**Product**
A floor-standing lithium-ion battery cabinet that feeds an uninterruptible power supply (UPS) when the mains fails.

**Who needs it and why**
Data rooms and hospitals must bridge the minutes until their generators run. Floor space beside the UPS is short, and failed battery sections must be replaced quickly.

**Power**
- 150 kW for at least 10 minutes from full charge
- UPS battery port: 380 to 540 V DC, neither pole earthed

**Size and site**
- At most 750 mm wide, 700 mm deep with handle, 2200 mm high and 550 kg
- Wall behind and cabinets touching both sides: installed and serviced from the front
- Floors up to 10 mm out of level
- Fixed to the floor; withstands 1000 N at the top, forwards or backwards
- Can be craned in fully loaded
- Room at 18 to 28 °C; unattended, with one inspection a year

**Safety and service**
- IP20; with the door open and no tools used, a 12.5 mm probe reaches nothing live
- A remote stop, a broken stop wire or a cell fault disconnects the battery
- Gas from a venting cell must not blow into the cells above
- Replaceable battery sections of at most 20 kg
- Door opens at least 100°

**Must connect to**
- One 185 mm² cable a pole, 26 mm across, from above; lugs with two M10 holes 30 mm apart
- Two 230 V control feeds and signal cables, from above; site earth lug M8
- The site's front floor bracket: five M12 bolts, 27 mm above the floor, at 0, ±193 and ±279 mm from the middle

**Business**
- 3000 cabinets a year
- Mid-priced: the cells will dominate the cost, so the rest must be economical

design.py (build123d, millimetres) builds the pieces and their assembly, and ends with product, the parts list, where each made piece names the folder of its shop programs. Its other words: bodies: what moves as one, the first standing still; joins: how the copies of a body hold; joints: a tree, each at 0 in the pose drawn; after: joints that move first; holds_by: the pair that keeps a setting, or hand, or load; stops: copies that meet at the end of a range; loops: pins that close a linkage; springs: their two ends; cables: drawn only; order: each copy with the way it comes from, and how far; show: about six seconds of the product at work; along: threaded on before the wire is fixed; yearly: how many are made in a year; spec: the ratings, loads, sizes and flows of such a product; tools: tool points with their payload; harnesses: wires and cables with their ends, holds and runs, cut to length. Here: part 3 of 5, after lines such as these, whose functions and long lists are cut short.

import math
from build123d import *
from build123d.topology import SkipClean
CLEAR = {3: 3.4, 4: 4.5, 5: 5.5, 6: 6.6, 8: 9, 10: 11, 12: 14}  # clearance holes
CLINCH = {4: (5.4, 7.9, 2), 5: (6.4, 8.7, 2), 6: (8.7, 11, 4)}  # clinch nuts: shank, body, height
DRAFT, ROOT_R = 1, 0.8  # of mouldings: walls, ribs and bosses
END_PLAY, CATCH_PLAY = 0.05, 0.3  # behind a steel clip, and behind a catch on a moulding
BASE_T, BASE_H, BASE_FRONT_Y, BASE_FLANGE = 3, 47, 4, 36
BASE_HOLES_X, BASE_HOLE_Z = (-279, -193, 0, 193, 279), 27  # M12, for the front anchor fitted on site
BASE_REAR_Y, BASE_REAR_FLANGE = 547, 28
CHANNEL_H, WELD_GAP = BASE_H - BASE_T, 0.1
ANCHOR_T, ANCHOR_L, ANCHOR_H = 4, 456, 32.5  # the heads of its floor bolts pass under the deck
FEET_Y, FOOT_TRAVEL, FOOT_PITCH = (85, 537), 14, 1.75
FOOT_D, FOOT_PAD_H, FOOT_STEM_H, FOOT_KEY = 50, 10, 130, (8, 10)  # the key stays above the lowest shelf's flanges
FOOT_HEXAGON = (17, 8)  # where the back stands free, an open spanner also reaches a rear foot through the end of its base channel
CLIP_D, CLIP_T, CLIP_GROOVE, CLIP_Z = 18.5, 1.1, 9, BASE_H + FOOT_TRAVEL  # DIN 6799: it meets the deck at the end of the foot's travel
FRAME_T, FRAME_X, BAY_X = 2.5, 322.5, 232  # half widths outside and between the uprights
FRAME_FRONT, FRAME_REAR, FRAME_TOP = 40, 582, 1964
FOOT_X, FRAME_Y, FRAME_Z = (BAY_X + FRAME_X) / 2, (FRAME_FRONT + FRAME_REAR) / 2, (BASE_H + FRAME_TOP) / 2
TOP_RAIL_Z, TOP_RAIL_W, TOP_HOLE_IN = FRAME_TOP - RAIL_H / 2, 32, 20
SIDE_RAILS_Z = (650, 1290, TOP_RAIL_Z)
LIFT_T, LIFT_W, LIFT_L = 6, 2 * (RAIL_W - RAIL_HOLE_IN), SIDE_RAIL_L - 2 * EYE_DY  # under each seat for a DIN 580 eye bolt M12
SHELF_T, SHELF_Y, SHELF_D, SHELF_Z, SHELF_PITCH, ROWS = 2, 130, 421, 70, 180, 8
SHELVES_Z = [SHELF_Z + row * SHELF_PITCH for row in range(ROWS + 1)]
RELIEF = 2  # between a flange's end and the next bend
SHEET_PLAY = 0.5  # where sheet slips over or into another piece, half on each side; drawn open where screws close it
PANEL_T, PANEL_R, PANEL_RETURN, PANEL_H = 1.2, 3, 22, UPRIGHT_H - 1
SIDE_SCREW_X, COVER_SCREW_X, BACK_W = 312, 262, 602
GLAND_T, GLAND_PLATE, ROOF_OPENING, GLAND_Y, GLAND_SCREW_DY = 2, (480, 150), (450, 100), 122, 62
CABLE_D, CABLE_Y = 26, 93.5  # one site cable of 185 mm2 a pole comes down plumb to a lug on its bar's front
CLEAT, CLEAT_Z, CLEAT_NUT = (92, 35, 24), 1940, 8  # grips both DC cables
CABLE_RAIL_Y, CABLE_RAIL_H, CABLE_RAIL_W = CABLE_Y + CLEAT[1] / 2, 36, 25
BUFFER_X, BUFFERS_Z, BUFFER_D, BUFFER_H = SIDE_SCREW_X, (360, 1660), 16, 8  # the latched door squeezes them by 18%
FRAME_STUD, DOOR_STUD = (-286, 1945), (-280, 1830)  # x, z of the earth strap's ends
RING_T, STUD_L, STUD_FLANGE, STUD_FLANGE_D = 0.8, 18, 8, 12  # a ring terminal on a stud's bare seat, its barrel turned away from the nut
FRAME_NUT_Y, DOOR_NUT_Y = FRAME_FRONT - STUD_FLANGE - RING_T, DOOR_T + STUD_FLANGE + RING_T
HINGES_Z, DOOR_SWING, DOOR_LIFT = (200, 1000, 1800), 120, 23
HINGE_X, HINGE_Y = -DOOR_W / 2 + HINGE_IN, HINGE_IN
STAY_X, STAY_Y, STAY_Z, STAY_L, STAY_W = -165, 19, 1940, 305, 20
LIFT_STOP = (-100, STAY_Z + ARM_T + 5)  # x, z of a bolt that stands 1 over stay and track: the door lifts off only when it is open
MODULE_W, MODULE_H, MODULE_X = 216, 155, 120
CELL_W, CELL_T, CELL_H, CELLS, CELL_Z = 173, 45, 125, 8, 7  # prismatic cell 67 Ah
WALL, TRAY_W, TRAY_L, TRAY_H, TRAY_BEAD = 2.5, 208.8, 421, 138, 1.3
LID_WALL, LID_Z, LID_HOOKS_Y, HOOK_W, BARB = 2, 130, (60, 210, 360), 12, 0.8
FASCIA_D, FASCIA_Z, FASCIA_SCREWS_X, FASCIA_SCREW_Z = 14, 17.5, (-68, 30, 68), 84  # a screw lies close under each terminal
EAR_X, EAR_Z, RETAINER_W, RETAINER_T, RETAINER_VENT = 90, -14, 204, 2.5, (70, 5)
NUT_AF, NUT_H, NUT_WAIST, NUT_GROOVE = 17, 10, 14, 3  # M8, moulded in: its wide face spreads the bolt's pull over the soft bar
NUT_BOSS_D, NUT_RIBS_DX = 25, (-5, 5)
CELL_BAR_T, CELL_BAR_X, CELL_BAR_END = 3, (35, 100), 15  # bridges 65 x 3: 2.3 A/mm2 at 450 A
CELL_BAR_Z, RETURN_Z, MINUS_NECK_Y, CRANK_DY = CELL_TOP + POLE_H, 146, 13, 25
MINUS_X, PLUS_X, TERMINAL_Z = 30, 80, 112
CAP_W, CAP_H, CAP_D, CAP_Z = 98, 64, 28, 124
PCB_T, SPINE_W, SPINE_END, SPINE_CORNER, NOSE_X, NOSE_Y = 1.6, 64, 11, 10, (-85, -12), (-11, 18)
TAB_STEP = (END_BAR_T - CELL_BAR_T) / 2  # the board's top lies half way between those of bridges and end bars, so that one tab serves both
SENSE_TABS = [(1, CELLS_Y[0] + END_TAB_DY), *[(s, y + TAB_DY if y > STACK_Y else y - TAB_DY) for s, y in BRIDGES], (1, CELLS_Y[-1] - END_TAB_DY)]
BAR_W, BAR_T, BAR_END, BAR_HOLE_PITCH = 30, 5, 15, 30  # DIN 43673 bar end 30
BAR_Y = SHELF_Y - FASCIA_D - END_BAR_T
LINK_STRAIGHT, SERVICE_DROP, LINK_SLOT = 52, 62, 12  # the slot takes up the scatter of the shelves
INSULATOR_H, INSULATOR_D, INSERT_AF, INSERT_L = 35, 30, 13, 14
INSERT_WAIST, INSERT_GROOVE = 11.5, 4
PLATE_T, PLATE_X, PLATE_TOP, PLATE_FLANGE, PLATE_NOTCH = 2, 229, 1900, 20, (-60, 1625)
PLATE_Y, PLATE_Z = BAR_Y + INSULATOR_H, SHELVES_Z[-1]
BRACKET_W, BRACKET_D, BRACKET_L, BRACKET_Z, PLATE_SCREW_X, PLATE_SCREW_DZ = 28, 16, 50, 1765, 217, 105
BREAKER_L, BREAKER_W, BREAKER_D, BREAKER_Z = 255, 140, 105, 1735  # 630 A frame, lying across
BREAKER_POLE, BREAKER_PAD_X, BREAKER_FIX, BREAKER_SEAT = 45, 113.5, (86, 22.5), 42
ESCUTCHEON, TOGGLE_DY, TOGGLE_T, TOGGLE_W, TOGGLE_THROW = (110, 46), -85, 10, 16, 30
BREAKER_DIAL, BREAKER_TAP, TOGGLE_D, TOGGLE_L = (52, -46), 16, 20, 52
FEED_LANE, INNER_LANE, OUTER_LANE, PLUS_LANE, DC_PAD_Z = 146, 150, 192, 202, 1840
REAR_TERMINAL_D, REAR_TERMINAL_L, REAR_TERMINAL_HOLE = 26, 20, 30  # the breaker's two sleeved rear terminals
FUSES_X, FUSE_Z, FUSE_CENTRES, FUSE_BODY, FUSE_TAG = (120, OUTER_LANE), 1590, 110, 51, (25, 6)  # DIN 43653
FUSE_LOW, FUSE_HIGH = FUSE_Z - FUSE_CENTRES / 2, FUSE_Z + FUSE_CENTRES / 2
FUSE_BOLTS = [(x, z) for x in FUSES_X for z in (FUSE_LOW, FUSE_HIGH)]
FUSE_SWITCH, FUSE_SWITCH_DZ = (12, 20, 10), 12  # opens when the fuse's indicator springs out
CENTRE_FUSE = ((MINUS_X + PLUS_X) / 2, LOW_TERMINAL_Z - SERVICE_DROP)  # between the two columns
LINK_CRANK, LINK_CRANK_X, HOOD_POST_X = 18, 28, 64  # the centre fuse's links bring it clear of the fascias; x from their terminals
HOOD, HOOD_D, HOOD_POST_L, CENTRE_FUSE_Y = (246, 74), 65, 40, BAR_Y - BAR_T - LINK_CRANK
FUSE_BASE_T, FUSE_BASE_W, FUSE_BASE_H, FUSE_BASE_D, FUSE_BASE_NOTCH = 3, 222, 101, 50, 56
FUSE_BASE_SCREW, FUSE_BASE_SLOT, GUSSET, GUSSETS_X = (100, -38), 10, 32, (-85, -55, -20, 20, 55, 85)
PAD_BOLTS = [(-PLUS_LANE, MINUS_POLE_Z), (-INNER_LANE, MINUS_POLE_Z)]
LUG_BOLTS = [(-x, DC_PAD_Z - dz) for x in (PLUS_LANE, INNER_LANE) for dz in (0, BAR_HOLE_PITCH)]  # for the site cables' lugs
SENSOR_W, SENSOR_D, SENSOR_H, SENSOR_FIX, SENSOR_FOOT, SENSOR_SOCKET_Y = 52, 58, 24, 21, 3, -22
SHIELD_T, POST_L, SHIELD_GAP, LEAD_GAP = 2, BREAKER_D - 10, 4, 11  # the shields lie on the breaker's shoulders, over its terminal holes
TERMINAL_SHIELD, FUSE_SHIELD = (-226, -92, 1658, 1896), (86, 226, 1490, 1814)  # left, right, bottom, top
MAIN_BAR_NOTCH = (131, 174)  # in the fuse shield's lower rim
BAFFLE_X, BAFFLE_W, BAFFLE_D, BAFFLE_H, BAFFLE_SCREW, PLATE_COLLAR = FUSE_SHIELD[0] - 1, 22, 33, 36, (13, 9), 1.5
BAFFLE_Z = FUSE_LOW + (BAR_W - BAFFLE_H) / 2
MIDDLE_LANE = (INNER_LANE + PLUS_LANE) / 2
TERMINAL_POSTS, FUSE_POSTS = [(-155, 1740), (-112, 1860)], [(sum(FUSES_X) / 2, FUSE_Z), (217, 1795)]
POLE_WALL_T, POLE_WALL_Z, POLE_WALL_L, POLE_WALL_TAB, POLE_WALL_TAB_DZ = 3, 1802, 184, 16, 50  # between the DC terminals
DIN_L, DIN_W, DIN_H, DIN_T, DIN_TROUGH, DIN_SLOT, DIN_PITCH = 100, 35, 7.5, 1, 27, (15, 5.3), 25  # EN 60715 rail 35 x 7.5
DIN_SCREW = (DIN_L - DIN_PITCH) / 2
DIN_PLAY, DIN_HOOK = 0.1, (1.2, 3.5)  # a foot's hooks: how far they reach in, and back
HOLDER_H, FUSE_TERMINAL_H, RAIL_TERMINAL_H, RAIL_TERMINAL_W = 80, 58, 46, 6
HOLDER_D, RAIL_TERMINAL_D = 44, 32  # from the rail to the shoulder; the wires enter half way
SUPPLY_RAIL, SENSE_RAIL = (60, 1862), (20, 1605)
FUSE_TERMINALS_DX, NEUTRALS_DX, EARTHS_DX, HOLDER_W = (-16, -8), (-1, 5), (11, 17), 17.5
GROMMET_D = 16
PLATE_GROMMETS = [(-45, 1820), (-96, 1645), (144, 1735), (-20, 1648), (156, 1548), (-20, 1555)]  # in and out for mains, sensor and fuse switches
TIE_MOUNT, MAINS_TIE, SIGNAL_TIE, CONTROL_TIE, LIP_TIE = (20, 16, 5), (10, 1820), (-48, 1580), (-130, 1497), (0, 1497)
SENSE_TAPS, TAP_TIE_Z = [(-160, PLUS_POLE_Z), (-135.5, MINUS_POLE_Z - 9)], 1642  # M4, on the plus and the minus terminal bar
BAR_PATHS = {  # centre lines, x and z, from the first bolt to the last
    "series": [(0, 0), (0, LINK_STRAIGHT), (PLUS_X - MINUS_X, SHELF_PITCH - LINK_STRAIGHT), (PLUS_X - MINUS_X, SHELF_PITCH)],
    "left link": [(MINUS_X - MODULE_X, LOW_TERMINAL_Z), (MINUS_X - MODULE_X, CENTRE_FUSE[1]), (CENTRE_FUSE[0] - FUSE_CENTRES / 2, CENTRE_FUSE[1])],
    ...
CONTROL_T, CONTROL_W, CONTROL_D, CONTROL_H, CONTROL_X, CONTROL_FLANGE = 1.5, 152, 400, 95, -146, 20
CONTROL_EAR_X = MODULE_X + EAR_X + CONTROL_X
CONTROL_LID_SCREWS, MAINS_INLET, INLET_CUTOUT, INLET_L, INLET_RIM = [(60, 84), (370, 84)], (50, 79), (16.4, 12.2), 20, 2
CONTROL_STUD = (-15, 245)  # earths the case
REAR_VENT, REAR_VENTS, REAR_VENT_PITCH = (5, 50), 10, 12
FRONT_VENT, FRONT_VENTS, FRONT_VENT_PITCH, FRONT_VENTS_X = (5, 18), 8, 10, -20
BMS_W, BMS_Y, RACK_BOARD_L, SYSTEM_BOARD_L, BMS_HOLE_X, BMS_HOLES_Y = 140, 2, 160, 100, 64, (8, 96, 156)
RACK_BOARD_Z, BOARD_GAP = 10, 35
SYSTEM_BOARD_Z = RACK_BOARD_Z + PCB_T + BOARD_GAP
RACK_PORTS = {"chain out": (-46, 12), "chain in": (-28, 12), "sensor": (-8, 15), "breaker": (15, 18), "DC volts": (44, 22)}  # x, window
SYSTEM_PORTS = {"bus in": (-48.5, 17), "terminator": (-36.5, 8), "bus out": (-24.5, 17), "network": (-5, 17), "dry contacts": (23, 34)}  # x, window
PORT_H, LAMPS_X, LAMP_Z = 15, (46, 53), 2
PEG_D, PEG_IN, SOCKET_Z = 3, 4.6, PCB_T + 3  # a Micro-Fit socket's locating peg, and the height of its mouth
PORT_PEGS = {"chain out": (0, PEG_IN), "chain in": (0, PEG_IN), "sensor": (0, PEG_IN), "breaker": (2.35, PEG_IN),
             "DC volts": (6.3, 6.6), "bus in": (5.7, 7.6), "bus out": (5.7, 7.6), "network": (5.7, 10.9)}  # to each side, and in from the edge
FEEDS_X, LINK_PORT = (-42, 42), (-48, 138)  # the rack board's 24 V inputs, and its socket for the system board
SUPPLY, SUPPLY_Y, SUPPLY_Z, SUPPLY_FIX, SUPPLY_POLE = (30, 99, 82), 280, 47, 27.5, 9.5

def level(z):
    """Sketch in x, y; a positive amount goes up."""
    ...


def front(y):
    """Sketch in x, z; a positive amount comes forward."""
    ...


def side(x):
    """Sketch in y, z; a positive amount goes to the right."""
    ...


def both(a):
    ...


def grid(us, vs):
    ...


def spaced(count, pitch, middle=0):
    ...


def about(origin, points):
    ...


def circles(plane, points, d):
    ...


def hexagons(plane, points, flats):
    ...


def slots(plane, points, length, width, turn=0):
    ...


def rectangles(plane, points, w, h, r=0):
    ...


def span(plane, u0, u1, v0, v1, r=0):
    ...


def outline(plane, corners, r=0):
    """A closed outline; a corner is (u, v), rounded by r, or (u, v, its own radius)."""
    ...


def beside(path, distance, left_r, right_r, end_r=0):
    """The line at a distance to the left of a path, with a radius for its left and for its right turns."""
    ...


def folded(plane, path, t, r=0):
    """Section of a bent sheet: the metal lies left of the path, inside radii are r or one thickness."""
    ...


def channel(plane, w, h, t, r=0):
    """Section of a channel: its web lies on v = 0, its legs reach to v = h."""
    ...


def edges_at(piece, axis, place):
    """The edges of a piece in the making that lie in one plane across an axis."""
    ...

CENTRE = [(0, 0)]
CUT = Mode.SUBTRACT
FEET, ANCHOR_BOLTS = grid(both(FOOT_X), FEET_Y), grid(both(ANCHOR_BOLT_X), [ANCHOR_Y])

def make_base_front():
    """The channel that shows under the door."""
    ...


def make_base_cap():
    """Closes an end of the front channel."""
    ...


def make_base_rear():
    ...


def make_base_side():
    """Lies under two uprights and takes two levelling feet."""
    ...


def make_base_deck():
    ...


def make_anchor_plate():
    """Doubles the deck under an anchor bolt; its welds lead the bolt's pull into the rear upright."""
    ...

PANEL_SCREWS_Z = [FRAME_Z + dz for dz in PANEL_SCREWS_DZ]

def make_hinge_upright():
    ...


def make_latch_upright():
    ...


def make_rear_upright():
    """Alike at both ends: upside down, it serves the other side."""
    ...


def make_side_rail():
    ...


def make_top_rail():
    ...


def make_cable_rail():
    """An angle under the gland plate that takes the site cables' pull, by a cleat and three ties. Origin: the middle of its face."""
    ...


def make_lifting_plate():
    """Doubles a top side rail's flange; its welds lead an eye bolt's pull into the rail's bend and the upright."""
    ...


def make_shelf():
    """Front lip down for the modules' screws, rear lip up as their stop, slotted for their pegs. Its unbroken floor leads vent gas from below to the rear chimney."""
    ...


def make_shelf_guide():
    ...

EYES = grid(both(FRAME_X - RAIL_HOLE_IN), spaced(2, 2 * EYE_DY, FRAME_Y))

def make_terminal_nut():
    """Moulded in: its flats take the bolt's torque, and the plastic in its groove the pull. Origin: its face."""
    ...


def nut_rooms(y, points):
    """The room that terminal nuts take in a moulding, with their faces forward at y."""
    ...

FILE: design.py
# ---------------------------------------------------------------- copper bars
def copper_bar(which, first_bolt, last_bolt, more_holes=(), sense_tap=None, slotted=False):
    """A flat bar along its path. Origin: the first bolt, on the bar's back."""
    origin = BAR_PATHS[which][0]
    path = about(origin, BAR_PATHS[which])
    ends = [Vector(a) + (Vector(a) - Vector(b)).normalized() * BAR_END for a, b in (path[:2], path[:-3:-1])]
    line = [tuple(ends[0])[:2], *path[1:-1], tuple(ends[1])[:2]]
    with BuildPart() as p:
        extrude(outline(front(0), beside(line, -BAR_W / 2, 15, 5, 3) + beside(line, BAR_W / 2, 5, 15, 3)[::-1]), BAR_T)
        for at, bolt in ((origin, first_bolt), (BAR_PATHS[which][-1], last_bolt), *more_holes):
            extrude(circles(front(0), about(origin, [at]), CLEAR[bolt]), BAR_T, mode=CUT)
        if slotted:
            extrude(slots(front(0), CENTRE, LINK_SLOT, CLEAR[first_bolt], 90), BAR_T, mode=CUT)
        if sense_tap:
            extrude(circles(front(0), about(origin, [sense_tap]), 4), BAR_T, mode=CUT)  # tapped M4
    return p.part


def make_series_link():
    return copper_bar("series", 8, 8, slotted=True)


def fuse_link(which):
    """From a lowest module down, and cranked forward to the centre fuse. Origin: the terminal's bolt, on the link's back."""
    reach, z = about(BAR_PATHS[which][0], BAR_PATHS[which])[-1]
    elbow, tip = [(0, BAR_END), (0, z), (LINK_CRANK_X - BAR_T, z)], abs(reach) + BAR_END
    crank = [(tip, -LINK_CRANK), (LINK_CRANK_X + LINK_CRANK, -LINK_CRANK), (LINK_CRANK_X, 0), (LINK_CRANK_X - BAR_T, 0)]
    with BuildPart() as p:
        extrude(outline(front(0), beside(elbow, -BAR_W / 2, 15, 5) + beside(elbow, BAR_W / 2, 5, 15)[::-1]), BAR_T)
        extrude(folded(level(z), crank, BAR_T), BAR_W / 2, both=True)
        fillet((edges_at(p, Axis.Z, BAR_END) + edges_at(p, Axis.X, tip)).filter_by(Axis.Y), 3)
        extrude(slots(front(0), CENTRE, LINK_SLOT, CLEAR[8], 90), BAR_T, mode=CUT)
        extrude(slots(front(-LINK_CRANK), [(abs(reach), z)], LINK_SLOT, CLEAR[8]), BAR_T, mode=CUT)
        extrude(circles(front(-LINK_CRANK), [(HOOD_POST_X, z)], 4), BAR_T, mode=CUT)  # tapped M4
        if reach < 0:
            mirror(about=Plane.YZ, mode=Mode.REPLACE)
    return p.part


def make_left_fuse_link():
    return fuse_link("left link")


def make_right_fuse_link():
    return fuse_link("right link")


def make_plus_main_bar():
    return copper_bar("plus main", 8, 8, slotted=True)


def make_minus_main_bar():
    return copper_bar("minus main", 8, 8, slotted=True)


def make_plus_breaker_bar():
    return copper_bar("plus fuse", 8, 10)


def make_minus_breaker_bar():
    return copper_bar("minus fuse", 8, 10)


def make_pole_link():
    """Behind the plate, it puts the breaker's middle and lower poles in series."""
    return copper_bar("pole link", 10, 10)


def make_plus_terminal_bar():
    return copper_bar("plus terminal", 10, 10, [(PAD_BOLTS[0], 8), (LUG_BOLTS[1], 10)], SENSE_TAPS[0])


def make_minus_terminal_bar():
    return copper_bar("minus terminal", 10, 10, [(PAD_BOLTS[1], 8), (LUG_BOLTS[3], 10)], SENSE_TAPS[1])


# ---------------------------------------------------------------- switchgear
PLATE_SCREWS = grid(both(PLATE_SCREW_X), spaced(2, 2 * PLATE_SCREW_DZ, BRACKET_Z))
BREAKER_SCREWS = grid(both(BREAKER_FIX[0]), spaced(2, 2 * BREAKER_FIX[1], BREAKER_Z))
BREAKER_BOLTS = [BAR_PATHS[f"{pole} {bar}"][at] for bar, at in (("terminal", 0), ("fuse", -1)) for pole in ("plus", "minus")]
REAR_TERMINALS, BAFFLE_SCREWS = BAR_PATHS["pole link"], grid([BAFFLE_X - BAFFLE_SCREW[0]], spaced(2, 2 * BAFFLE_SCREW[1], BAFFLE_Z))
SENSOR_SCREWS = [(OUTER_LANE + d, BREAKER_Z - d) for d in both(SENSOR_FIX)]
DIN_SCREWS = [(SUPPLY_RAIL[0] + d, SUPPLY_RAIL[1]) for d in both(DIN_SCREW)] + [(SENSE_RAIL[0], SENSE_RAIL[1] + d) for d in both(DIN_SCREW)]
INSULATORS, POSTS = FUSE_BOLTS + PAD_BOLTS, TERMINAL_POSTS + FUSE_POSTS
POLE_WALL_TABS, POLE_WALL_SLOT = grid([-MIDDLE_LANE], spaced(2, 2 * POLE_WALL_TAB_DZ, POLE_WALL_Z)), (POLE_WALL_T + SHEET_PLAY, POLE_WALL_TAB + SHEET_PLAY)


def make_switchgear_plate():
    """Stands on the top shelf, notched round the control unit. Origin: the middle of its face's lower edge."""
    origin, h, corner = (0, PLATE_Z), PLATE_TOP - PLATE_Z, 2 * PLATE_T + RELIEF
    notch_x, notch_z, flange_x = PLATE_NOTCH[0], PLATE_NOTCH[1] - PLATE_Z, PLATE_X - 5
    holes = ((PLATE_SCREWS, CLEAR[6]), (INSULATORS, CLEAR[8]), (BREAKER_SCREWS, CLINCH[5][0]),
             (SENSOR_SCREWS + DIN_SCREWS + POSTS, CLINCH[4][0]), (PLATE_GROMMETS, GROMMET_D), (REAR_TERMINALS, REAR_TERMINAL_HOLE))
    with BuildPart() as p:
        extrude(outline(front(0), [(notch_x, corner), (PLATE_X, corner), (PLATE_X, h - corner), (-PLATE_X, h - corner), (-PLATE_X, notch_z), (notch_x, notch_z)]), -PLATE_T)
        extrude(folded(side(0), [(PLATE_FLANGE, h), (0, h), (0, h - corner)], PLATE_T), flange_x, both=True)
        extrude(folded(side(notch_x), [(0, corner), (0, 0), (PLATE_FLANGE, 0)], PLATE_T), flange_x - notch_x)
        for points, d in holes:
            extrude(circles(front(0), about(origin, points), d), -PLATE_T, mode=CUT)
        extrude(rectangles(front(0), about(origin, POLE_WALL_TABS), *POLE_WALL_SLOT), -PLATE_T, mode=CUT)
        extrude(circles(front(PLATE_T), about(origin, BAFFLE_SCREWS), 4 + PLATE_T), -PLATE_COLLAR)
        extrude(circles(front(0), about(origin, BAFFLE_SCREWS), 4), -PLATE_T - PLATE_COLLAR, mode=CUT)  # drawn collars, tapped M4
    return p.part


def make_plate_bracket():
    with BuildPart() as p:
        extrude(folded(level(0), [(-BRACKET_W, 0), (0, 0), (0, BRACKET_D)], FRAME_T), BRACKET_L / 2, both=True)
        extrude(circles(front(0), [(PLATE_SCREW_X - BAY_X, 0)], CLINCH[6][0]), -FRAME_T, mode=CUT)
    return p.part


def make_insulator():
    """A stand-off with a hexagon waist, moulded over an insert at each end. Origin: its middle."""
    with BuildPart() as p:
        extrude(circles(level(0), CENTRE, INSULATOR_D), INSULATOR_H / 2, both=True, taper=6)
        extrude(hexagons(level(0), CENTRE, INSULATOR_D + 2), 5, both=True, taper=2)
        for s in (-1, 1):
            extrude(hexagons(level(s * INSULATOR_H / 2), CENTRE, INSERT_AF), -s * INSERT_L, mode=CUT)
            collar = level(s * (INSULATOR_H - INSERT_L) / 2)  # the resin fills each insert's groove
            extrude(hexagons(collar, CENTRE, INSERT_AF), INSERT_GROOVE / 2, both=True)
            extrude(circles(collar, CENTRE, INSERT_WAIST), INSERT_GROOVE / 2, both=True, mode=CUT)
    return p.part


def make_insulator_insert():
    with BuildPart() as p:
        extrude(hexagons(level(0), CENTRE, INSERT_AF), -INSERT_L)
        extrude(hexagons(level(-INSERT_L / 2), CENTRE, INSERT_AF), INSERT_GROOVE / 2, both=True, mode=CUT)
        extrude(circles(level(-INSERT_L / 2), CENTRE, INSERT_WAIST), INSERT_GROOVE / 2, both=True)
        extrude(circles(level(0), CENTRE, 8), -INSERT_L, mode=CUT)  # tapped M8
    return p.part


def make_breaker_case():
    """Moulded-case breaker with its three poles in series: the upper one switches minus, the other two plus. Origin: the middle of its back."""
    pads, rear, fixings = (about((0, BREAKER_Z), points) for points in (BREAKER_BOLTS, REAR_TERMINALS, BREAKER_SCREWS))
    a, reach = math.radians(TOGGLE_THROW / 2), 35
    root = TOGGLE_T / 2 / math.cos(a)
    mouth = root + reach * math.tan(a)
    with BuildPart() as p:
        extrude(rectangles(front(0), CENTRE, BREAKER_L, BREAKER_W, 2), BREAKER_D - 10)
        extrude(rectangles(front(0), CENTRE, 150, BREAKER_W), BREAKER_D - 4)
        extrude(rectangles(front(0), CENTRE, 134, BREAKER_W - 4, 2), BREAKER_D)
        extrude(rectangles(front(0), CENTRE, *ESCUTCHEON, 2), BREAKER_D + 8)
        extrude(rectangles(front(-INSULATOR_H), pads, 33, BAR_W + 3), 30, mode=CUT)  # terminal tunnels
        extrude(circles(front(-INSULATOR_H), pads, 24), BREAKER_D, mode=CUT)
        extrude(circles(front(-INSULATOR_H), pads, 10), -BREAKER_TAP, mode=CUT)
        extrude(circles(front(0), rear, REAR_TERMINAL_D), -REAR_TERMINAL_L)
        extrude(circles(front(REAR_TERMINAL_L), rear, 10), BREAKER_TAP, mode=CUT)
        extrude(circles(front(0), fixings, CLEAR[5]), BREAKER_D, mode=CUT)
        extrude(circles(front(-BREAKER_SEAT), fixings, 10), BREAKER_D, mode=CUT)
        extrude(circles(front(-BREAKER_D), [BREAKER_DIAL], 12), -1.5, mode=CUT)  # trip setting dial
        extrude(rectangles(front(-BREAKER_D), [BREAKER_DIAL], 8, 1.5), -3, mode=CUT)
        extrude(circles(level(0), [(0, TOGGLE_DY)], TOGGLE_D + 0.2), TOGGLE_W / 2 + 0.1, both=True, mode=CUT)
        extrude(outline(level(0), [(-root, TOGGLE_DY), (-mouth, TOGGLE_DY - reach), (mouth, TOGGLE_DY - reach), (root, TOGGLE_DY)]), TOGGLE_W / 2 + 0.1, both=True, mode=CUT)
    return p.part


def make_breaker_toggle():
    with BuildPart() as p:
        extrude(circles(level(0), CENTRE, TOGGLE_D), TOGGLE_W / 2, both=True)
        extrude(span(level(0), *both(TOGGLE_T / 2), -TOGGLE_L, 0, 2), TOGGLE_W / 2, both=True)
    return p.part


def make_main_fuse():
    """Square body with DIN 43653 tags and an indicator switch. Origin: its middle, on the tags' back."""
    tag_w, tag_t = FUSE_TAG
    with BuildPart() as p:
        extrude(rectangles(level(0), [(0, -tag_t / 2)], FUSE_BODY, FUSE_BODY, 4), 25, both=True)
        extrude(rectangles(front(0), CENTRE, tag_w, FUSE_CENTRES + tag_w, 2), tag_t)
        extrude(circles(front(0), grid([0], both(FUSE_CENTRES / 2)), 11), tag_t, mode=CUT)
        extrude(rectangles(front(-(FUSE_BODY + tag_t) / 2), [(0, FUSE_SWITCH_DZ)], *FUSE_SWITCH[:2]), FUSE_SWITCH[2])
    return p.part


def make_current_sensor():
    """Hall transducer; its window is 2 over the bar 30 x 5. Origin: the middle of its foot."""
    x, bar = SENSOR_W / 2, [(0, -INSULATOR_H - BAR_T / 2)]
    with BuildPart() as p:
        extrude(rectangles(front(0), CENTRE, SENSOR_W, SENSOR_W, 3), SENSOR_FOOT)
        extrude(outline(level(0), [(-x, 0), (-x, -SENSOR_D, 6), (x, -SENSOR_D, 6), (x, 0)]), SENSOR_H / 2, both=True)
        extrude(rectangles(level(0), bar, BAR_W + 2, BAR_T + 2), SENSOR_H / 2, both=True, mode=CUT)
        extrude(rectangles(side(-x), [(SENSOR_SOCKET_Y, 0)], 8, 8), 7, mode=CUT)
        extrude(circles(front(0), about((OUTER_LANE, BREAKER_Z), SENSOR_SCREWS), CLEAR[4]), SENSOR_FOOT, mode=CUT)
    return p.part


SHIELD_CORNER, TO_PLATE, TO_BARS = 2 * SHIELD_T + RELIEF, POST_L - SHIELD_GAP, POST_L - INSULATOR_H - BAR_T - SHIELD_GAP


def shield_return(plane, edge, inward, depth):
    """Section of a shield's rim, folded back by `depth` at `edge`; inward, 1 or -1, is the way to the shield's middle."""
    path = [(edge, depth), (edge, -SHIELD_T), (edge + inward * SHIELD_CORNER, -SHIELD_T)][::inward]
    return folded(plane, [(v, u) for u, v in path[::-1]] if plane.z_dir.X else path, SHIELD_T)


def make_terminal_shield():
    """Closes the DC terminals in between upright, breaker and plate; the sense leads pass behind its lower rim. Origin: its first post."""
    origin = TERMINAL_POSTS[0]
    (x0, z0), (x1, z1), (_, breaker_top) = about(origin, [TERMINAL_SHIELD[::2], TERMINAL_SHIELD[1::2], (0, BREAKER_Z + BREAKER_W / 2)])
    with BuildPart() as p:
        extrude(span(front(0), x0, x1 - SHIELD_CORNER, z0 + SHIELD_CORNER, z1), SHIELD_T)
        extrude(shield_return(side(x0), z0, 1, POST_L - LEAD_GAP), x1 - SHIELD_CORNER - x0)
        extrude(shield_return(level(z1), x1, -1, TO_PLATE), breaker_top + SHIELD_GAP - z1)
        extrude(circles(front(0), about(origin, TERMINAL_POSTS), CLEAR[4]), SHIELD_T, mode=CUT)
        extrude(rectangles(front(0), about(origin, POLE_WALL_TABS), *POLE_WALL_SLOT), SHIELD_T, mode=CUT)
    return p.part


def make_pole_barrier():
    """Stands between the site cables' lugs; its tabs are caught in the plate and the shield. Origin: its middle, on the plate's face."""
    steps = [z for middle in both(POLE_WALL_TAB_DZ) for z in spaced(2, POLE_WALL_TAB, middle)]

    def edge(y, tip):
        tabs = [corner for low, high in (steps[:2], steps[2:]) for corner in ((y, low), (tip, low, 1), (tip, high, 1), (y, high))]
        return [(y, -POLE_WALL_L / 2, 2), *tabs, (y, POLE_WALL_L / 2, 2)]

    with BuildPart() as p:
        extrude(outline(side(0), edge(0, 2 * PLATE_T) + edge(-POST_L, -POST_L - 2 * SHIELD_T)[::-1]), POLE_WALL_T / 2, both=True)
    return p.part


def make_fuse_shield():
    """Closes in what stays live with the breaker open; its lower rim reaches over the top module to the shelf's lip. Origin: its first post."""
    origin, to_lip = FUSE_POSTS[0], TO_PLATE - PLATE_Y + SHELF_Y
    (x0, z0), (x1, z1) = about(origin, [FUSE_SHIELD[::2], FUSE_SHIELD[1::2]])
    left, low, breaker = x0 + SHIELD_CORNER, z0 + SHIELD_CORNER, BREAKER_Z - BREAKER_W / 2 - origin[1]
    under, over = spaced(2, BAR_W + 2 * SHIELD_GAP, FUSE_LOW - origin[1])
    with BuildPart() as p:
        extrude(span(front(0), left, x1, low, z1 - SHIELD_CORNER), SHIELD_T)
        extrude(shield_return(side(left), z1, -1, TO_PLATE), x1 - left)
        extrude(shield_return(side(left), z0, 1, to_lip), x1 - left)
        extrude(shield_return(level(low), x0, 1, TO_PLATE), breaker - SHIELD_GAP - low)
        # the two main bars pass
        extrude(outline(side(x0), [(to_lip, z0), (POST_L, z0), (POST_L, over), (TO_BARS, over, 4), (TO_BARS, under, 4), (to_lip, under)]), SHIELD_T, mode=CUT)
        extrude(span(level(z0), *(x - origin[0] for x in MAIN_BAR_NOTCH), TO_BARS, POST_L, 4), SHIELD_T, mode=CUT)
        extrude(circles(front(0), about(origin, FUSE_POSTS), CLEAR[4]), SHIELD_T, mode=CUT)
    return p.part


def make_shield_baffle():
    """Stands on the plate behind the plus main bar, and closes the fuse shield's notch. Origin: the middle of its corner."""
    with BuildPart() as p:
        extrude(folded(level(0), [(0, -BAFFLE_D), (0, 0), (-BAFFLE_W, 0)], SHIELD_T), BAFFLE_H / 2, both=True)
        extrude(circles(front(0), about((BAFFLE_X, BAFFLE_Z), BAFFLE_SCREWS), CLEAR[4]), SHIELD_T, mode=CUT)
    return p.part


CENTRE_BOLTS = [BAR_PATHS[which][-1] for which in ("left link", "right link")]

HOOD_POSTS = grid([MINUS_X - MODULE_X + HOOD_POST_X, PLUS_X + MODULE_X - HOOD_POST_X], CENTRE_FUSE[1:])
FUSE_NUTS, FUSE_NUT_Y = about((CENTRE_FUSE[0], BASE_H), CENTRE_BOLTS), -LINK_CRANK


def fuse_base_slots():
    return slots(level(0), grid(both(FUSE_BASE_SCREW[0]), FUSE_BASE_SCREW[1:]), FUSE_BASE_SLOT, CLEAR[5], 90)


def fuse_base_foot():
    """Flat below and drafted above; its thickness holds at the screws."""
    t = FUSE_BASE_T
    heel = t - (FUSE_BASE_SCREW[1] + t) * math.tan(math.radians(DRAFT / 2))
    with BuildPart() as p:
        extrude(span(front(-t), *both(FUSE_BASE_W / 2 - t), -t, heel), FUSE_BASE_D - t, taper=DRAFT / 2)
        extrude(rectangles(front(-t), grid(GUSSETS_X, [GUSSET / 2]), WALL, GUSSET), GUSSET, taper=DRAFT / 2)
        extrude(outline(side(0), [(-t - GUSSET, 2 * t), (-2 * t, GUSSET), (-t - GUSSET, GUSSET)]), FUSE_BASE_W / 2, both=True, mode=CUT)
        split(bisect_by=Plane.XY)
    return p.part


def make_fuse_base():
    """Stands on the deck, carries the centre fuse on two moulded-in nuts, and closes the hood's back. Origin: the middle of its lower rear edge."""
    x, t, nuts = FUSE_BASE_W / 2, FUSE_BASE_T, nut_rooms(FUSE_NUT_Y, FUSE_NUTS)
    notch, behind_nut, foot = FUSE_BASE_NOTCH / 2, FUSE_NUT_Y + NUT_H, fuse_base_foot()
    half = [(x, 0, 0), (x, FUSE_BASE_H), (notch, FUSE_BASE_H), (notch, FUSE_BASE_H - FUSE_BASE_NOTCH)]  # the fuse's body fills the notch
    with BuildPart() as p:
        extrude(outline(front(0), half + [(-u, *rest) for u, *rest in half[::-1]], t), t)
        extrude(circles(front(-t), FUSE_NUTS, NUT_BOSS_D + 1), LINK_CRANK - t, taper=DRAFT)
        fillet(edges_at(p, Axis.Y, -t).filter_by(lambda edge: edge.is_closed), ROOT_R)
        add(foot)
        fillet(edges_at(p, Axis.Y, -t).filter_by_position(Axis.Z, 1, GUSSET), ROOT_R)
        add(nuts, mode=CUT)
        extrude(circles(front(0), FUSE_NUTS, NUT_BOSS_D + 1 - 2 * t), -behind_nut - t, taper=DRAFT, mode=CUT)  # a wall stays behind each bolt
        fillet(edges_at(p, Axis.Y, behind_nut + t).filter_by(lambda edge: edge.is_closed), ROOT_R)
        extrude(fuse_base_slots(), 2 * t, taper=DRAFT, mode=CUT)
    return p.part


def make_fuse_hood():
    """A box over the centre fuse and the bare ends of its links; its lower rim ends at the fuse base, and the others reach round it. Origin: the middle of its inside."""
    (x, z), to_links = (size / 2 - SHIELD_CORNER for size in HOOD), HOOD_POST_L + LINK_CRANK - 1
    with BuildPart() as p:
        extrude(span(front(0), -x, x, -z, z), SHIELD_T)
        for s, depth in ((-1, to_links), (1, HOOD_D)):
            extrude(shield_return(side(0), s * HOOD[1] / 2, -s, depth), x, both=True)
            extrude(shield_return(level(0), s * HOOD[0] / 2, -s, HOOD_D), z, both=True)
        extrude(span(side(0), to_links, 2 * HOOD_D, *both(BAR_W / 2 + RELIEF), 2), HOOD[0] / 2, both=True, mode=CUT)  # the links pass
        extrude(slots(front(0), about(CENTRE_FUSE, HOOD_POSTS), CLEAR[4] + 2, CLEAR[4]), SHIELD_T, mode=CUT)
    return p.part


def make_cable_cleat():
    """Two jaws, drawn shut, with a nut in the front one. Origin: the middle of its back."""
    w, d, h = CLEAT
    with BuildPart() as p:
        extrude(span(level(0), *both(w / 2), -d, 0, 4), h / 2, both=True)
        extrude(circles(level(0), grid(both(PLUS_LANE - MIDDLE_LANE), [-d / 2]), CABLE_D), h / 2, both=True, mode=CUT)
        extrude(rectangles(level(0), grid(both(w / 2), [-d / 2]), CABLE_D, 1), h / 2, both=True, mode=CUT)
        extrude(circles(front(0), CENTRE, CLEAR[8]), d - CLEAT_NUT, mode=CUT)
        extrude(circles(front(0), CENTRE, 8), d, mode=CUT)
    return p.part


def make_din_rail():
    """EN 60715 hat rail 35 x 7.5, along x; its back is at y = 0."""
    wall, lip = DIN_TROUGH / 2, DIN_W / 2
    half = [(0, wall), (DIN_T - DIN_H, wall), (DIN_T - DIN_H, lip), (-DIN_H, lip), (-DIN_H, wall - DIN_T), (-DIN_T, wall - DIN_T)]
    with BuildPart() as p:
        extrude(outline(side(0), half + [(y, -z) for y, z in half[::-1]]), DIN_L / 2, both=True)
        extrude(slots(front(0), grid(spaced(DIN_L // DIN_PITCH, DIN_PITCH), [0]), *DIN_SLOT), DIN_T, mode=CUT)
    return p.part


def rail_device(w, h, shoulder, nose_h, nose, mouth=0):
    """A unit with a DIN foot and a wire mouth at each end. Origin: on the front of the rail's lips."""
    recess, slot, (hook, back) = DIN_W / 2 + DIN_PLAY, DIN_T + DIN_PLAY, DIN_HOOK
    half = [(0, recess), (slot, recess), (slot, recess - hook), (back, recess), (back, h / 2), (-shoulder, h / 2), (-shoulder, nose_h / 2), (-nose, nose_h / 2)]
    with BuildPart() as p:
        extrude(outline(side(0), half + [(y, -z) for y, z in half[::-1]]), w / 2, both=True)
        if mouth:
            for s in (-1, 1):
                extrude(rectangles(level(s * h / 2), [(0, -shoulder / 2)], mouth, mouth), -s * 6, mode=CUT)
            extrude(circles(front(-shoulder), grid([0], both((h + nose_h) / 4)), mouth), -4, mode=CUT)
    return p.part


def make_sense_fuse_holder():
    return rail_device(HOLDER_W, HOLDER_H, HOLDER_D, 45, 60, 6)


def make_fuse_terminal():
    return rail_device(8, FUSE_TERMINAL_H, RAIL_TERMINAL_D, 36, 50, 4)


def make_rail_terminal():
    return rail_device(RAIL_TERMINAL_W, RAIL_TERMINAL_H, RAIL_TERMINAL_D, 18, 40, 4)


def make_end_stop():
    return rail_device(RAIL_TERMINAL_W, 44, 20, 24, 28)


def make_tie_mount():
    w, h, high = TIE_MOUNT
    with BuildPart() as p:
        extrude(rectangles(front(0), CENTRE, w, h, 2), 1.5)
        extrude(rectangles(front(0), CENTRE, 10, 6), high)
        extrude(rectangles(front(-1.5), CENTRE, 5, h), 2, mode=CUT)
    return p.part


def grommet(d, t, bore=0):
    """Rubber, for a hole d in a sheet t that lies under z = 0; shut by a membrane if it has no bore."""
    r = d / 2
    with BuildPart() as p:
        revolve(outline(front(0), [(bore / 2, 1.5), (r + 1.5, 1.5), (r + 2.5, 0), (r, 0), (r, -t), (r + 0.8, -t), (r - 0.5, -t - 2.5),
                                   (r - 2, -t - 2.5), (r - 2, 0), (bore / 2, 0)]), Axis.Z)
    return p.part


# ---------------------------------------------------------------- control unit
BMS_HOLES = [(x, y) for y in BMS_HOLES_Y for x in both(BMS_HOLE_X)]
SUPPLY_SCREWS = grid(spaced(2, 2 * SUPPLY_FIX, SUPPLY_Y), [SUPPLY_Z])


def make_control_tray():
    x, corner = CONTROL_W / 2, 2 * CONTROL_T + 0.5
    with BuildPart() as p:
        extrude(channel(front(0), CONTROL_W, CONTROL_H, CONTROL_T), corner - CONTROL_D)
        extrude(folded(side(0), [(0, 0), (CONTROL_D, 0), (CONTROL_D, CONTROL_H)], CONTROL_T), x - corner, both=True)
        extrude(span(front(0), -x, x, 0, CONTROL_H), -CONTROL_T, mode=CUT)  # clears the front's bends
        extrude(circles(level(0), BMS_HOLES, 4.2), CONTROL_T, mode=CUT)  # clinch stand-offs
        extrude(circles(level(0), [CONTROL_STUD], 4), CONTROL_T, mode=CUT)
        extrude(circles(side(0), SUPPLY_SCREWS, CLEAR[3]), x, both=True, mode=CUT)
        extrude(circles(side(0), CONTROL_LID_SCREWS, CLINCH[4][0]), x, both=True, mode=CUT)
        extrude(rectangles(front(CONTROL_D), grid(spaced(REAR_VENTS, REAR_VENT_PITCH), [CONTROL_H / 2]), *REAR_VENT), CONTROL_T, mode=CUT)
    return p.part


def make_control_front():
    x = CONTROL_W / 2 + CONTROL_T
    with BuildPart() as p:
        extrude(folded(level(2 * CONTROL_T), [(-x, CONTROL_FLANGE), (-x, -CONTROL_T), (x, -CONTROL_T), (x, CONTROL_FLANGE)], CONTROL_T), CONTROL_H)
        extrude(span(front(0), *both(x - 2 * CONTROL_T - 1), EAR_Z - 9, CONTROL_H / 2, 3), CONTROL_T)
        extrude(circles(front(0), grid(both(CONTROL_EAR_X), [EAR_Z]), CLEAR[5]), CONTROL_T, mode=CUT)
        for ports, z in ((RACK_PORTS, RACK_BOARD_Z), (SYSTEM_PORTS, SYSTEM_BOARD_Z)):
            for port_x, w in ports.values():
                extrude(rectangles(front(0), [(port_x, z + 1 + PORT_H / 2)], w, PORT_H), CONTROL_T, mode=CUT)
        extrude(circles(front(0), grid(LAMPS_X, [SYSTEM_BOARD_Z + PCB_T + LAMP_Z]), 3.5), CONTROL_T, mode=CUT)
        extrude(rectangles(front(0), [MAINS_INLET], *INLET_CUTOUT), CONTROL_T, mode=CUT)
        extrude(rectangles(front(0), grid(spaced(FRONT_VENTS, FRONT_VENT_PITCH, FRONT_VENTS_X), [MAINS_INLET[1]]), *FRONT_VENT), CONTROL_T, mode=CUT)
    return p.part


def make_control_lid():
    """Origin: on its top."""
    start, top = CONTROL_FLANGE + 1, CONTROL_H + 2 * CONTROL_T
    with BuildPart() as p:
        extrude(channel(front(start), CONTROL_W + 2 * CONTROL_T + SHEET_PLAY, -CONTROL_FLANGE - 2, CONTROL_T), start - CONTROL_D)
        extrude(span(level(0), *both(CONTROL_W / 2 - CONTROL_T - 1), 0.5, start), -CONTROL_T)
        extrude(circles(side(0), about((0, top), CONTROL_LID_SCREWS), CLEAR[4]), CONTROL_W, both=True, mode=CUT)
    return p.part


def bms_board(length, ports, rear_ports_x=()):
    pegs = {(ports[name][0] + dx, BMS_Y + y) for name, (spread, y) in PORT_PEGS.items() if name in ports for dx in both(spread)}
    with BuildPart() as p:
        extrude(span(level(0), *both(BMS_W / 2), BMS_Y, BMS_Y + length, 2), PCB_T)
        extrude(circles(level(0), [(x, y) for x, y in BMS_HOLES if y < length], 3.2), PCB_T, mode=CUT)
        extrude(circles(level(0), sorted(pegs) + grid(rear_ports_x, [BMS_Y + length - PEG_IN]), PEG_D), PCB_T, mode=CUT)
    return p.part


def make_rack_board():
    """Reads the module chain, string voltage and current; holds the breaker's undervoltage release."""
    return bms_board(RACK_BOARD_L, RACK_PORTS, FEEDS_X)


def make_system_board():
    """Gathers the racks of a group and reports to the UPS."""
    return bms_board(SYSTEM_BOARD_L, SYSTEM_PORTS)


def make_mains_inlet():
    """Snaps into the front plate. Origin: on that plate's back."""
    w, h = (size - 0.2 for size in INLET_CUTOUT)
    with BuildPart() as p:
        extrude(rectangles(front(-CONTROL_T), CENTRE, w + 4, h + 3), INLET_RIM)
        extrude(rectangles(front(-CONTROL_T), CENTRE, w, h), -CONTROL_T - INLET_L)
        extrude(outline(level(0), [(-w / 2 - BARB, 0), (w / 2 + BARB, 0), (w / 2, 5), (-w / 2, 5)]), 2, both=True)
        extrude(rectangles(front(-CONTROL_T - INLET_RIM), CENTRE, w - 2, h - 2), -10, mode=CUT)
    return p.part


def make_power_supply():
    """Enclosed 24 V supply with its terminal strip to the front. Origin: the middle of its base, which is at x = 0."""
    t, length, h = SUPPLY
    with BuildPart() as p:
        extrude(rectangles(side(0), CENTRE, length, h), t)
        extrude(span(side(t), -length / 2, 14 - length / 2, *both(h / 2)), 6 - t, mode=CUT)
        extrude(span(side(6), 1 - length / 2, 13 - length / 2, *both(25)), 12)
        extrude(rectangles(side(12), grid([6 - length / 2], spaced(5, SUPPLY_POLE)), 10, 8), 6, mode=CUT)  # L, N, earth, minus, plus
        extrude(rectangles(side(t), grid(spaced(7, 10, 7), [0]), 4, h - 20), -1, mode=CUT)
        extrude(circles(side(0), grid(both(SUPPLY_FIX), [0]), 3), 5, mode=CUT)
    return p.part


# ---------------------------------------------------------------- standard parts
PAN = {2.9: (5.5, 2.4), 3: (5.6, 2.4), 4: (8, 3.1), 4.2: (8, 3.5), 5: (9.5, 3.7)}  # ISO 7045, ISO 7049: head across, high
BUTTON = {5: (9.5, 2.75, 3), 6: (10.5, 3.3, 4)}  # ISO 7380: head across, high, key
SERRATED = (11.8, 0.8)  # flange of a button screw M5, ISO 7380-2: its teeth cut through the paint, and so earth the panel
SHOULDER, SHOULDER_HEAD, SHOULDER_THREAD = (7, 4), (11, 2.7), 7  # DIN 923 M5: across, high
HEXAGON = {4: (7, 2.8, 3.2), 6: (10, 4, 5.2), 8: (13, 5.3, 6.8), 10: (16, 6.4, 8.4)}  # ISO 4017, ISO 4032: flats, head, nut
LOCK_NUT = {4: (6.6, 5), 6: (9.4, 7), 8: (12.2, 9.2)}  # nylon-insert nuts: collar across, height
WELD_NUT = {8: (14, 6.5), 12: (19, 9.5)}  # DIN 928: square, height
CONICAL = {4: (9, 1), 8: (18, 2), 10: (23, 2.5)}  # DIN 6796, pressed flat: across, thick
WASHER = {5: (15, 1.2, 5.3), 8: (16, 1.6, 8.4), 10: (20, 2, 10.5)}  # ISO 7093 M5, ISO 7089: across, thick, bore
SPACER = {3: (5.5, 6, 8), 4: (13, 8, 12)}  # hexagon spacers: flats, stud, tapped depth
PITCH = {3: 0.5, 4: 0.7, 5: 0.8, 6: 1, 8: 1.25, 10: 1.5, 12: FOOT_PITCH}


def pan_screw(d, length):
    across, high = PAN[d]
    with BuildPart() as p:
        revolve(outline(front(0), [(0, -length), (d / 2, -length), (d / 2, 0), (across / 2, 0), (across / 2, 0.5 * high), (0.3 * across, high), (0, high)]), Axis.Z)
        for size in ((0.5 * across, 0.2 * d), (0.2 * d, 0.5 * across)):
            extrude(rectangles(level(high), CENTRE, *size), -0.6 * high, mode=CUT)
    return p.part


def contact_screw(d, length):
    """Pan head screw with a captive conical washer. Origin: under the washer."""
    across, t = CONICAL[d]
    screw = Pos(0, 0, t) * pan_screw(d, length)
    with BuildPart() as p:
        add(screw)
        extrude(circles(level(0), CENTRE, across), t)
    return p.part


def button_screw(d, length):
    across, high, key = BUTTON[d]
    with BuildPart() as p:
        with BuildSketch(Plane.XZ):
            with BuildLine():
                Polyline((0.65 * key, high), (0, high), (0, -length), (d / 2, -length), (d / 2, 0), (across / 2, 0), (across / 2, 0.15 * high))
                RadiusArc((across / 2, 0.15 * high), (0.65 * key, high), -0.55 * across)
            make_face()
        revolve(axis=Axis.Z)
        extrude(hexagons(level(high), CENTRE, key), -0.7 * high, mode=CUT)
    return p.part


def make_earthing_screw():
    screw = button_screw(5, 10)
    with BuildPart() as p:
        add(screw)
        extrude(circles(level(0), CENTRE, SERRATED[0]), SERRATED[1])
    return p.part


def make_shoulder_screw():
    (d, length), (head, high) = SHOULDER, SHOULDER_HEAD
    with BuildPart() as p:
        extrude(circles(level(0), CENTRE, 5), -SHOULDER_THREAD)
        extrude(circles(level(0), CENTRE, d), length)
        extrude(circles(level(length), CENTRE, head), high)
        extrude(rectangles(level(length + high), CENTRE, head, 1.2), -high / 2, mode=CUT)
    return p.part


def washer_bolt(d, length):
    """Hexagon bolt with a captive conical washer. Origin: under the washer."""
    (flats, head, _), (across, t) = HEXAGON[d], CONICAL[d]
    with BuildPart() as p:
        extrude(circles(level(0), CENTRE, across), t)
        extrude(hexagons(level(t), CENTRE, flats), head)
        extrude(circles(level(0), CENTRE, d), t - length)
    return p.part


def nut(d):
    flats, _, high = HEXAGON[d]
    with BuildPart() as p:
        extrude(hexagons(level(0), CENTRE, flats), high)
        extrude(circles(level(0), CENTRE, d), high, mode=CUT)
    return p.part


def lock_nut(d):
    (flats, _, body), (collar, high) = HEXAGON[d], LOCK_NUT[d]
    with BuildPart() as p:
        extrude(hexagons(level(0), CENTRE, flats), body)
        extrude(circles(level(0), CENTRE, collar), high)
        extrude(circles(level(0), CENTRE, d), high, mode=CUT)
    return p.part


def square_nut(d):
    square, high = WELD_NUT[d]
    with BuildPart() as p:
        extrude(rectangles(level(0), CENTRE, square, square, 1), high)
        extrude(circles(level(0), CENTRE, d), high, mode=CUT)
    return p.part


def clinch_nut(d):
    shank, body, high = CLINCH[d]
    with BuildPart() as p:
        revolve(outline(front(0), [(d / 2, -0.9), (shank / 2, -0.9), (shank / 2, 0), (body / 2, 0), (body / 2, high), (d / 2, high)]), Axis.Z)
    return p.part


def round_part(d, length, bore=0):
    """A stud, washer or stand-off on z = 0."""
    with BuildPart() as p:
        extrude(circles(level(0), CENTRE, d), length)
        if bore:
            extrude(circles(level(0), CENTRE, bore), length, mode=CUT)
    return p.part


def hexagon_spacer(d, length):
    flats, stud, tap = SPACER[d]
    with BuildPart() as p:
        extrude(hexagons(level(0), CENTRE, flats), length)
        extrude(circles(level(0), CENTRE, d), -stud)
        extrude(circles(level(length), CENTRE, d), -tap, mode=CUT)
    return p.part


def make_levelling_foot():
    r, stem, groove, clip_top = FOOT_D / 2, 6, CLIP_GROOVE / 2, CLIP_Z + CLIP_T + END_PLAY
    with BuildPart() as p:
        revolve(outline(front(0), [(0, 0), (r, 0), (r, 4), (stem + 4, FOOT_PAD_H), (stem, FOOT_PAD_H), (stem, CLIP_Z), (groove, CLIP_Z),
                                   (groove, clip_top), (stem, clip_top), (stem, FOOT_STEM_H), (0, FOOT_STEM_H)]), Axis.Z)
        extrude(hexagons(level(FOOT_STEM_H), CENTRE, FOOT_KEY[0]), FOOT_KEY[1])  # turned through the upright's window
        extrude(hexagons(level(FOOT_PAD_H), CENTRE, FOOT_HEXAGON[0]), FOOT_HEXAGON[1])
    return p.part


def make_foot_clip():
    jaw = 0.42 * CLIP_GROOVE
    with BuildPart() as p:
        extrude(circles(level(0), CENTRE, CLIP_D), CLIP_T)
        extrude(circles(level(0), CENTRE, CLIP_GROOVE), CLIP_T, mode=CUT)
        extrude(span(level(0), 0, CLIP_D, -jaw, jaw), CLIP_T, mode=CUT)
    return p.part


def make_bonding_stud():
    with BuildPart() as p:
        extrude(circles(level(0), CENTRE, STUD_FLANGE_D), STUD_FLANGE)
        extrude(circles(level(0), CENTRE, 6), STUD_L)
    return p.part


def make_door_buffer():
    with BuildPart() as p:
        revolve(outline(front(0), [(0, 0), (BUFFER_D / 2, 0), (0.42 * BUFFER_D, -BUFFER_H), (0, -BUFFER_H)]), Axis.Z)
    return p.part


# ---------------------------------------------------------------- assembly
UP, DOWN, FORWARD, BACK, RIGHT, LEFT = (0, 0, 0), (180, 0, 0), (90, 0, 0), (-90, 0, 0), (0, 90, 0), (0, -90, 0)  # where a piece's +z points
TURNED = (0, 0, 180)
MODULES = [(x, z) for z in SHELVES_Z[:ROWS] for x in both(MODULE_X)]  # left, right, from the bottom up
RAIL_FACE_Y, CAP_FACE_Y, POLE_LINK_Y = PLATE_Y - DIN_H, SHELF_Y - FASCIA_D - CAP_D, PLATE_Y + REAR_TERMINAL_L + BAR_T


def on_front(y, points, turn=UP):
    return [Location((x, y, z), turn) for x, z in points]


def on_level(z, points, turn=UP):
    return [Location((x, y, z), turn) for x, y in points]


def on_sides(x, points, inward=False):
    return [Location((s * x, y, z), RIGHT if (s > 0) != inward else LEFT) for s in (-1, 1) for y, z in points]


def in_modules(places):
    return [module * place for module in on_front(SHELF_Y, MODULES) for place in places]


def in_control(places):
    return [Location((CONTROL_X, SHELF_Y, PLATE_Z)) * place for place in places]


def placed(piece, places):
    return [place * piece for place in places]


if __name__ == "__main__":
    control = in_control([Location()])[0]
    hinges, stay, ears = grid([HINGE_X], HINGES_Z), Location((STAY_X, STAY_Y, STAY_Z)), grid(both(EAR_X), [EAR_Z])
    roof_z, gland_z = FRAME_TOP + PANEL_T, FRAME_TOP + PANEL_T + GLAND_T
    side_screws, terminal_nut = grid(both(SIDE_SCREW_X), PANEL_SCREWS_Z), make_terminal_nut()
    links = [Location((x + MINUS_X, BAR_Y, z + TERMINAL_Z)) if x > 0 else Location((x + PLUS_X, BAR_Y - BAR_T, z + TERMINAL_Z), TURNED) for x, z in MODULES[:-2]]
    bar = {which: on_front(BAR_Y, path[:1])[0] for which, path in BAR_PATHS.items()}
    supply_rail, sense_rail = on_front(RAIL_FACE_Y, [SUPPLY_RAIL])[0], on_front(RAIL_FACE_Y, [SENSE_RAIL], RIGHT)[0]
    strap_seats = on_front(FRAME_NUT_Y, [FRAME_STUD], FORWARD) + on_front(DOOR_NUT_Y, [DOOR_STUD], BACK)
    panel_screw, frame_screw, nut_m12, bolt_m8 = button_screw(5, 10), button_screw(6, 12), square_nut(12), washer_bolt(8, 20)
    screw_m3, screw_m4, tie_mount, earthing_screw = pan_screw(3, 5), pan_screw(4, 8), make_tie_mount(), make_earthing_screw()
    tab_z = CELL_BAR_Z + CELL_BAR_T
    tabs = [Location((s * CELL_BAR_X[0], y, tab_z), UP if s > 0 else TURNED) if 0 < n < CELLS else Location((CELL_BAR_X[0], y, tab_z + TAB_STEP), TURNED)
            for n, (s, y) in enumerate(SENSE_TABS)]
    assembly = Compound(children=[
        # welded frame
        Location((0, BASE_FRONT_Y, 0)) * make_base_front(),  # Base front-1
        *placed(make_base_cap(), on_level(0, grid(both(FRAME_X - BASE_T / 2), [BASE_FRONT_Y]))),  # Base cap
        Location((0, BASE_REAR_Y, 0)) * make_base_rear(),  # Base rear-1
        *placed(make_base_side(), on_level(CHANNEL_H, grid(both(FOOT_X), [FRAME_Y]))),  # Base side
        Location((0, FRAME_Y, CHANNEL_H)) * make_base_deck(),  # Base deck-1
        *placed(nut_m12, on_front(BASE_FRONT_Y + BASE_T, grid(BASE_HOLES_X, [BASE_HOLE_Z]), BACK)),  # Weld nut M12
        *placed(nut_m12, on_level(CHANNEL_H - BASE_T, FEET, DOWN)),  # Weld nut M12
        *placed(nut_m12, on_level(FRAME_TOP - FRAME_T - LIFT_T, EYES, DOWN)),  # Weld nut M12
        *placed(make_lifting_plate(), on_level(FRAME_TOP - FRAME_T, EYES)),  # Lifting plate
        *placed(square_nut(8), on_level(ANCHOR_H - ANCHOR_T, ANCHOR_BOLTS, DOWN) + on_front(FRAME_FRONT + FRAME_T, [LIFT_STOP], BACK)),  # Weld nut M8
        Location((-BAY_X, FRAME_FRONT, FRAME_Z)) * make_hinge_upright(),  # Hinge upright-1
        Location((BAY_X, FRAME_FRONT, FRAME_Z)) * make_latch_upright(),  # Latch upright-1
        *placed(make_rear_upright(), [Location((-BAY_X, FRAME_REAR, FRAME_Z), TURNED), Location((BAY_X, FRAME_REAR, FRAME_Z), DOWN)]),  # Rear upright
        *placed(make_anchor_plate(), on_level(BASE_H, ANCHOR_BOLTS)),  # Anchor plate
        *placed(make_shelf(), on_front(SHELF_Y, grid([0], SHELVES_Z))),  # Shelf
        *placed(make_shelf_guide(), on_front(SHELF_Y + SHELF_D / 2, grid([0], SHELVES_Z[:ROWS]))),  # Shelf guide
        *placed(make_side_rail(), [Location((s * FRAME_X, FRAME_Y, z), (0, 0, s * 90)) for s, z in grid((-1, 1), SIDE_RAILS_Z)]),  # Side rail
        *placed(make_top_rail(), [Location((0, FRAME_FRONT, TOP_RAIL_Z)), Location((0, FRAME_REAR, TOP_RAIL_Z), TURNED)]),  # Top rail
        Location((0, CABLE_RAIL_Y, CLEAT_Z)) * make_cable_rail(),  # Cable rail-1
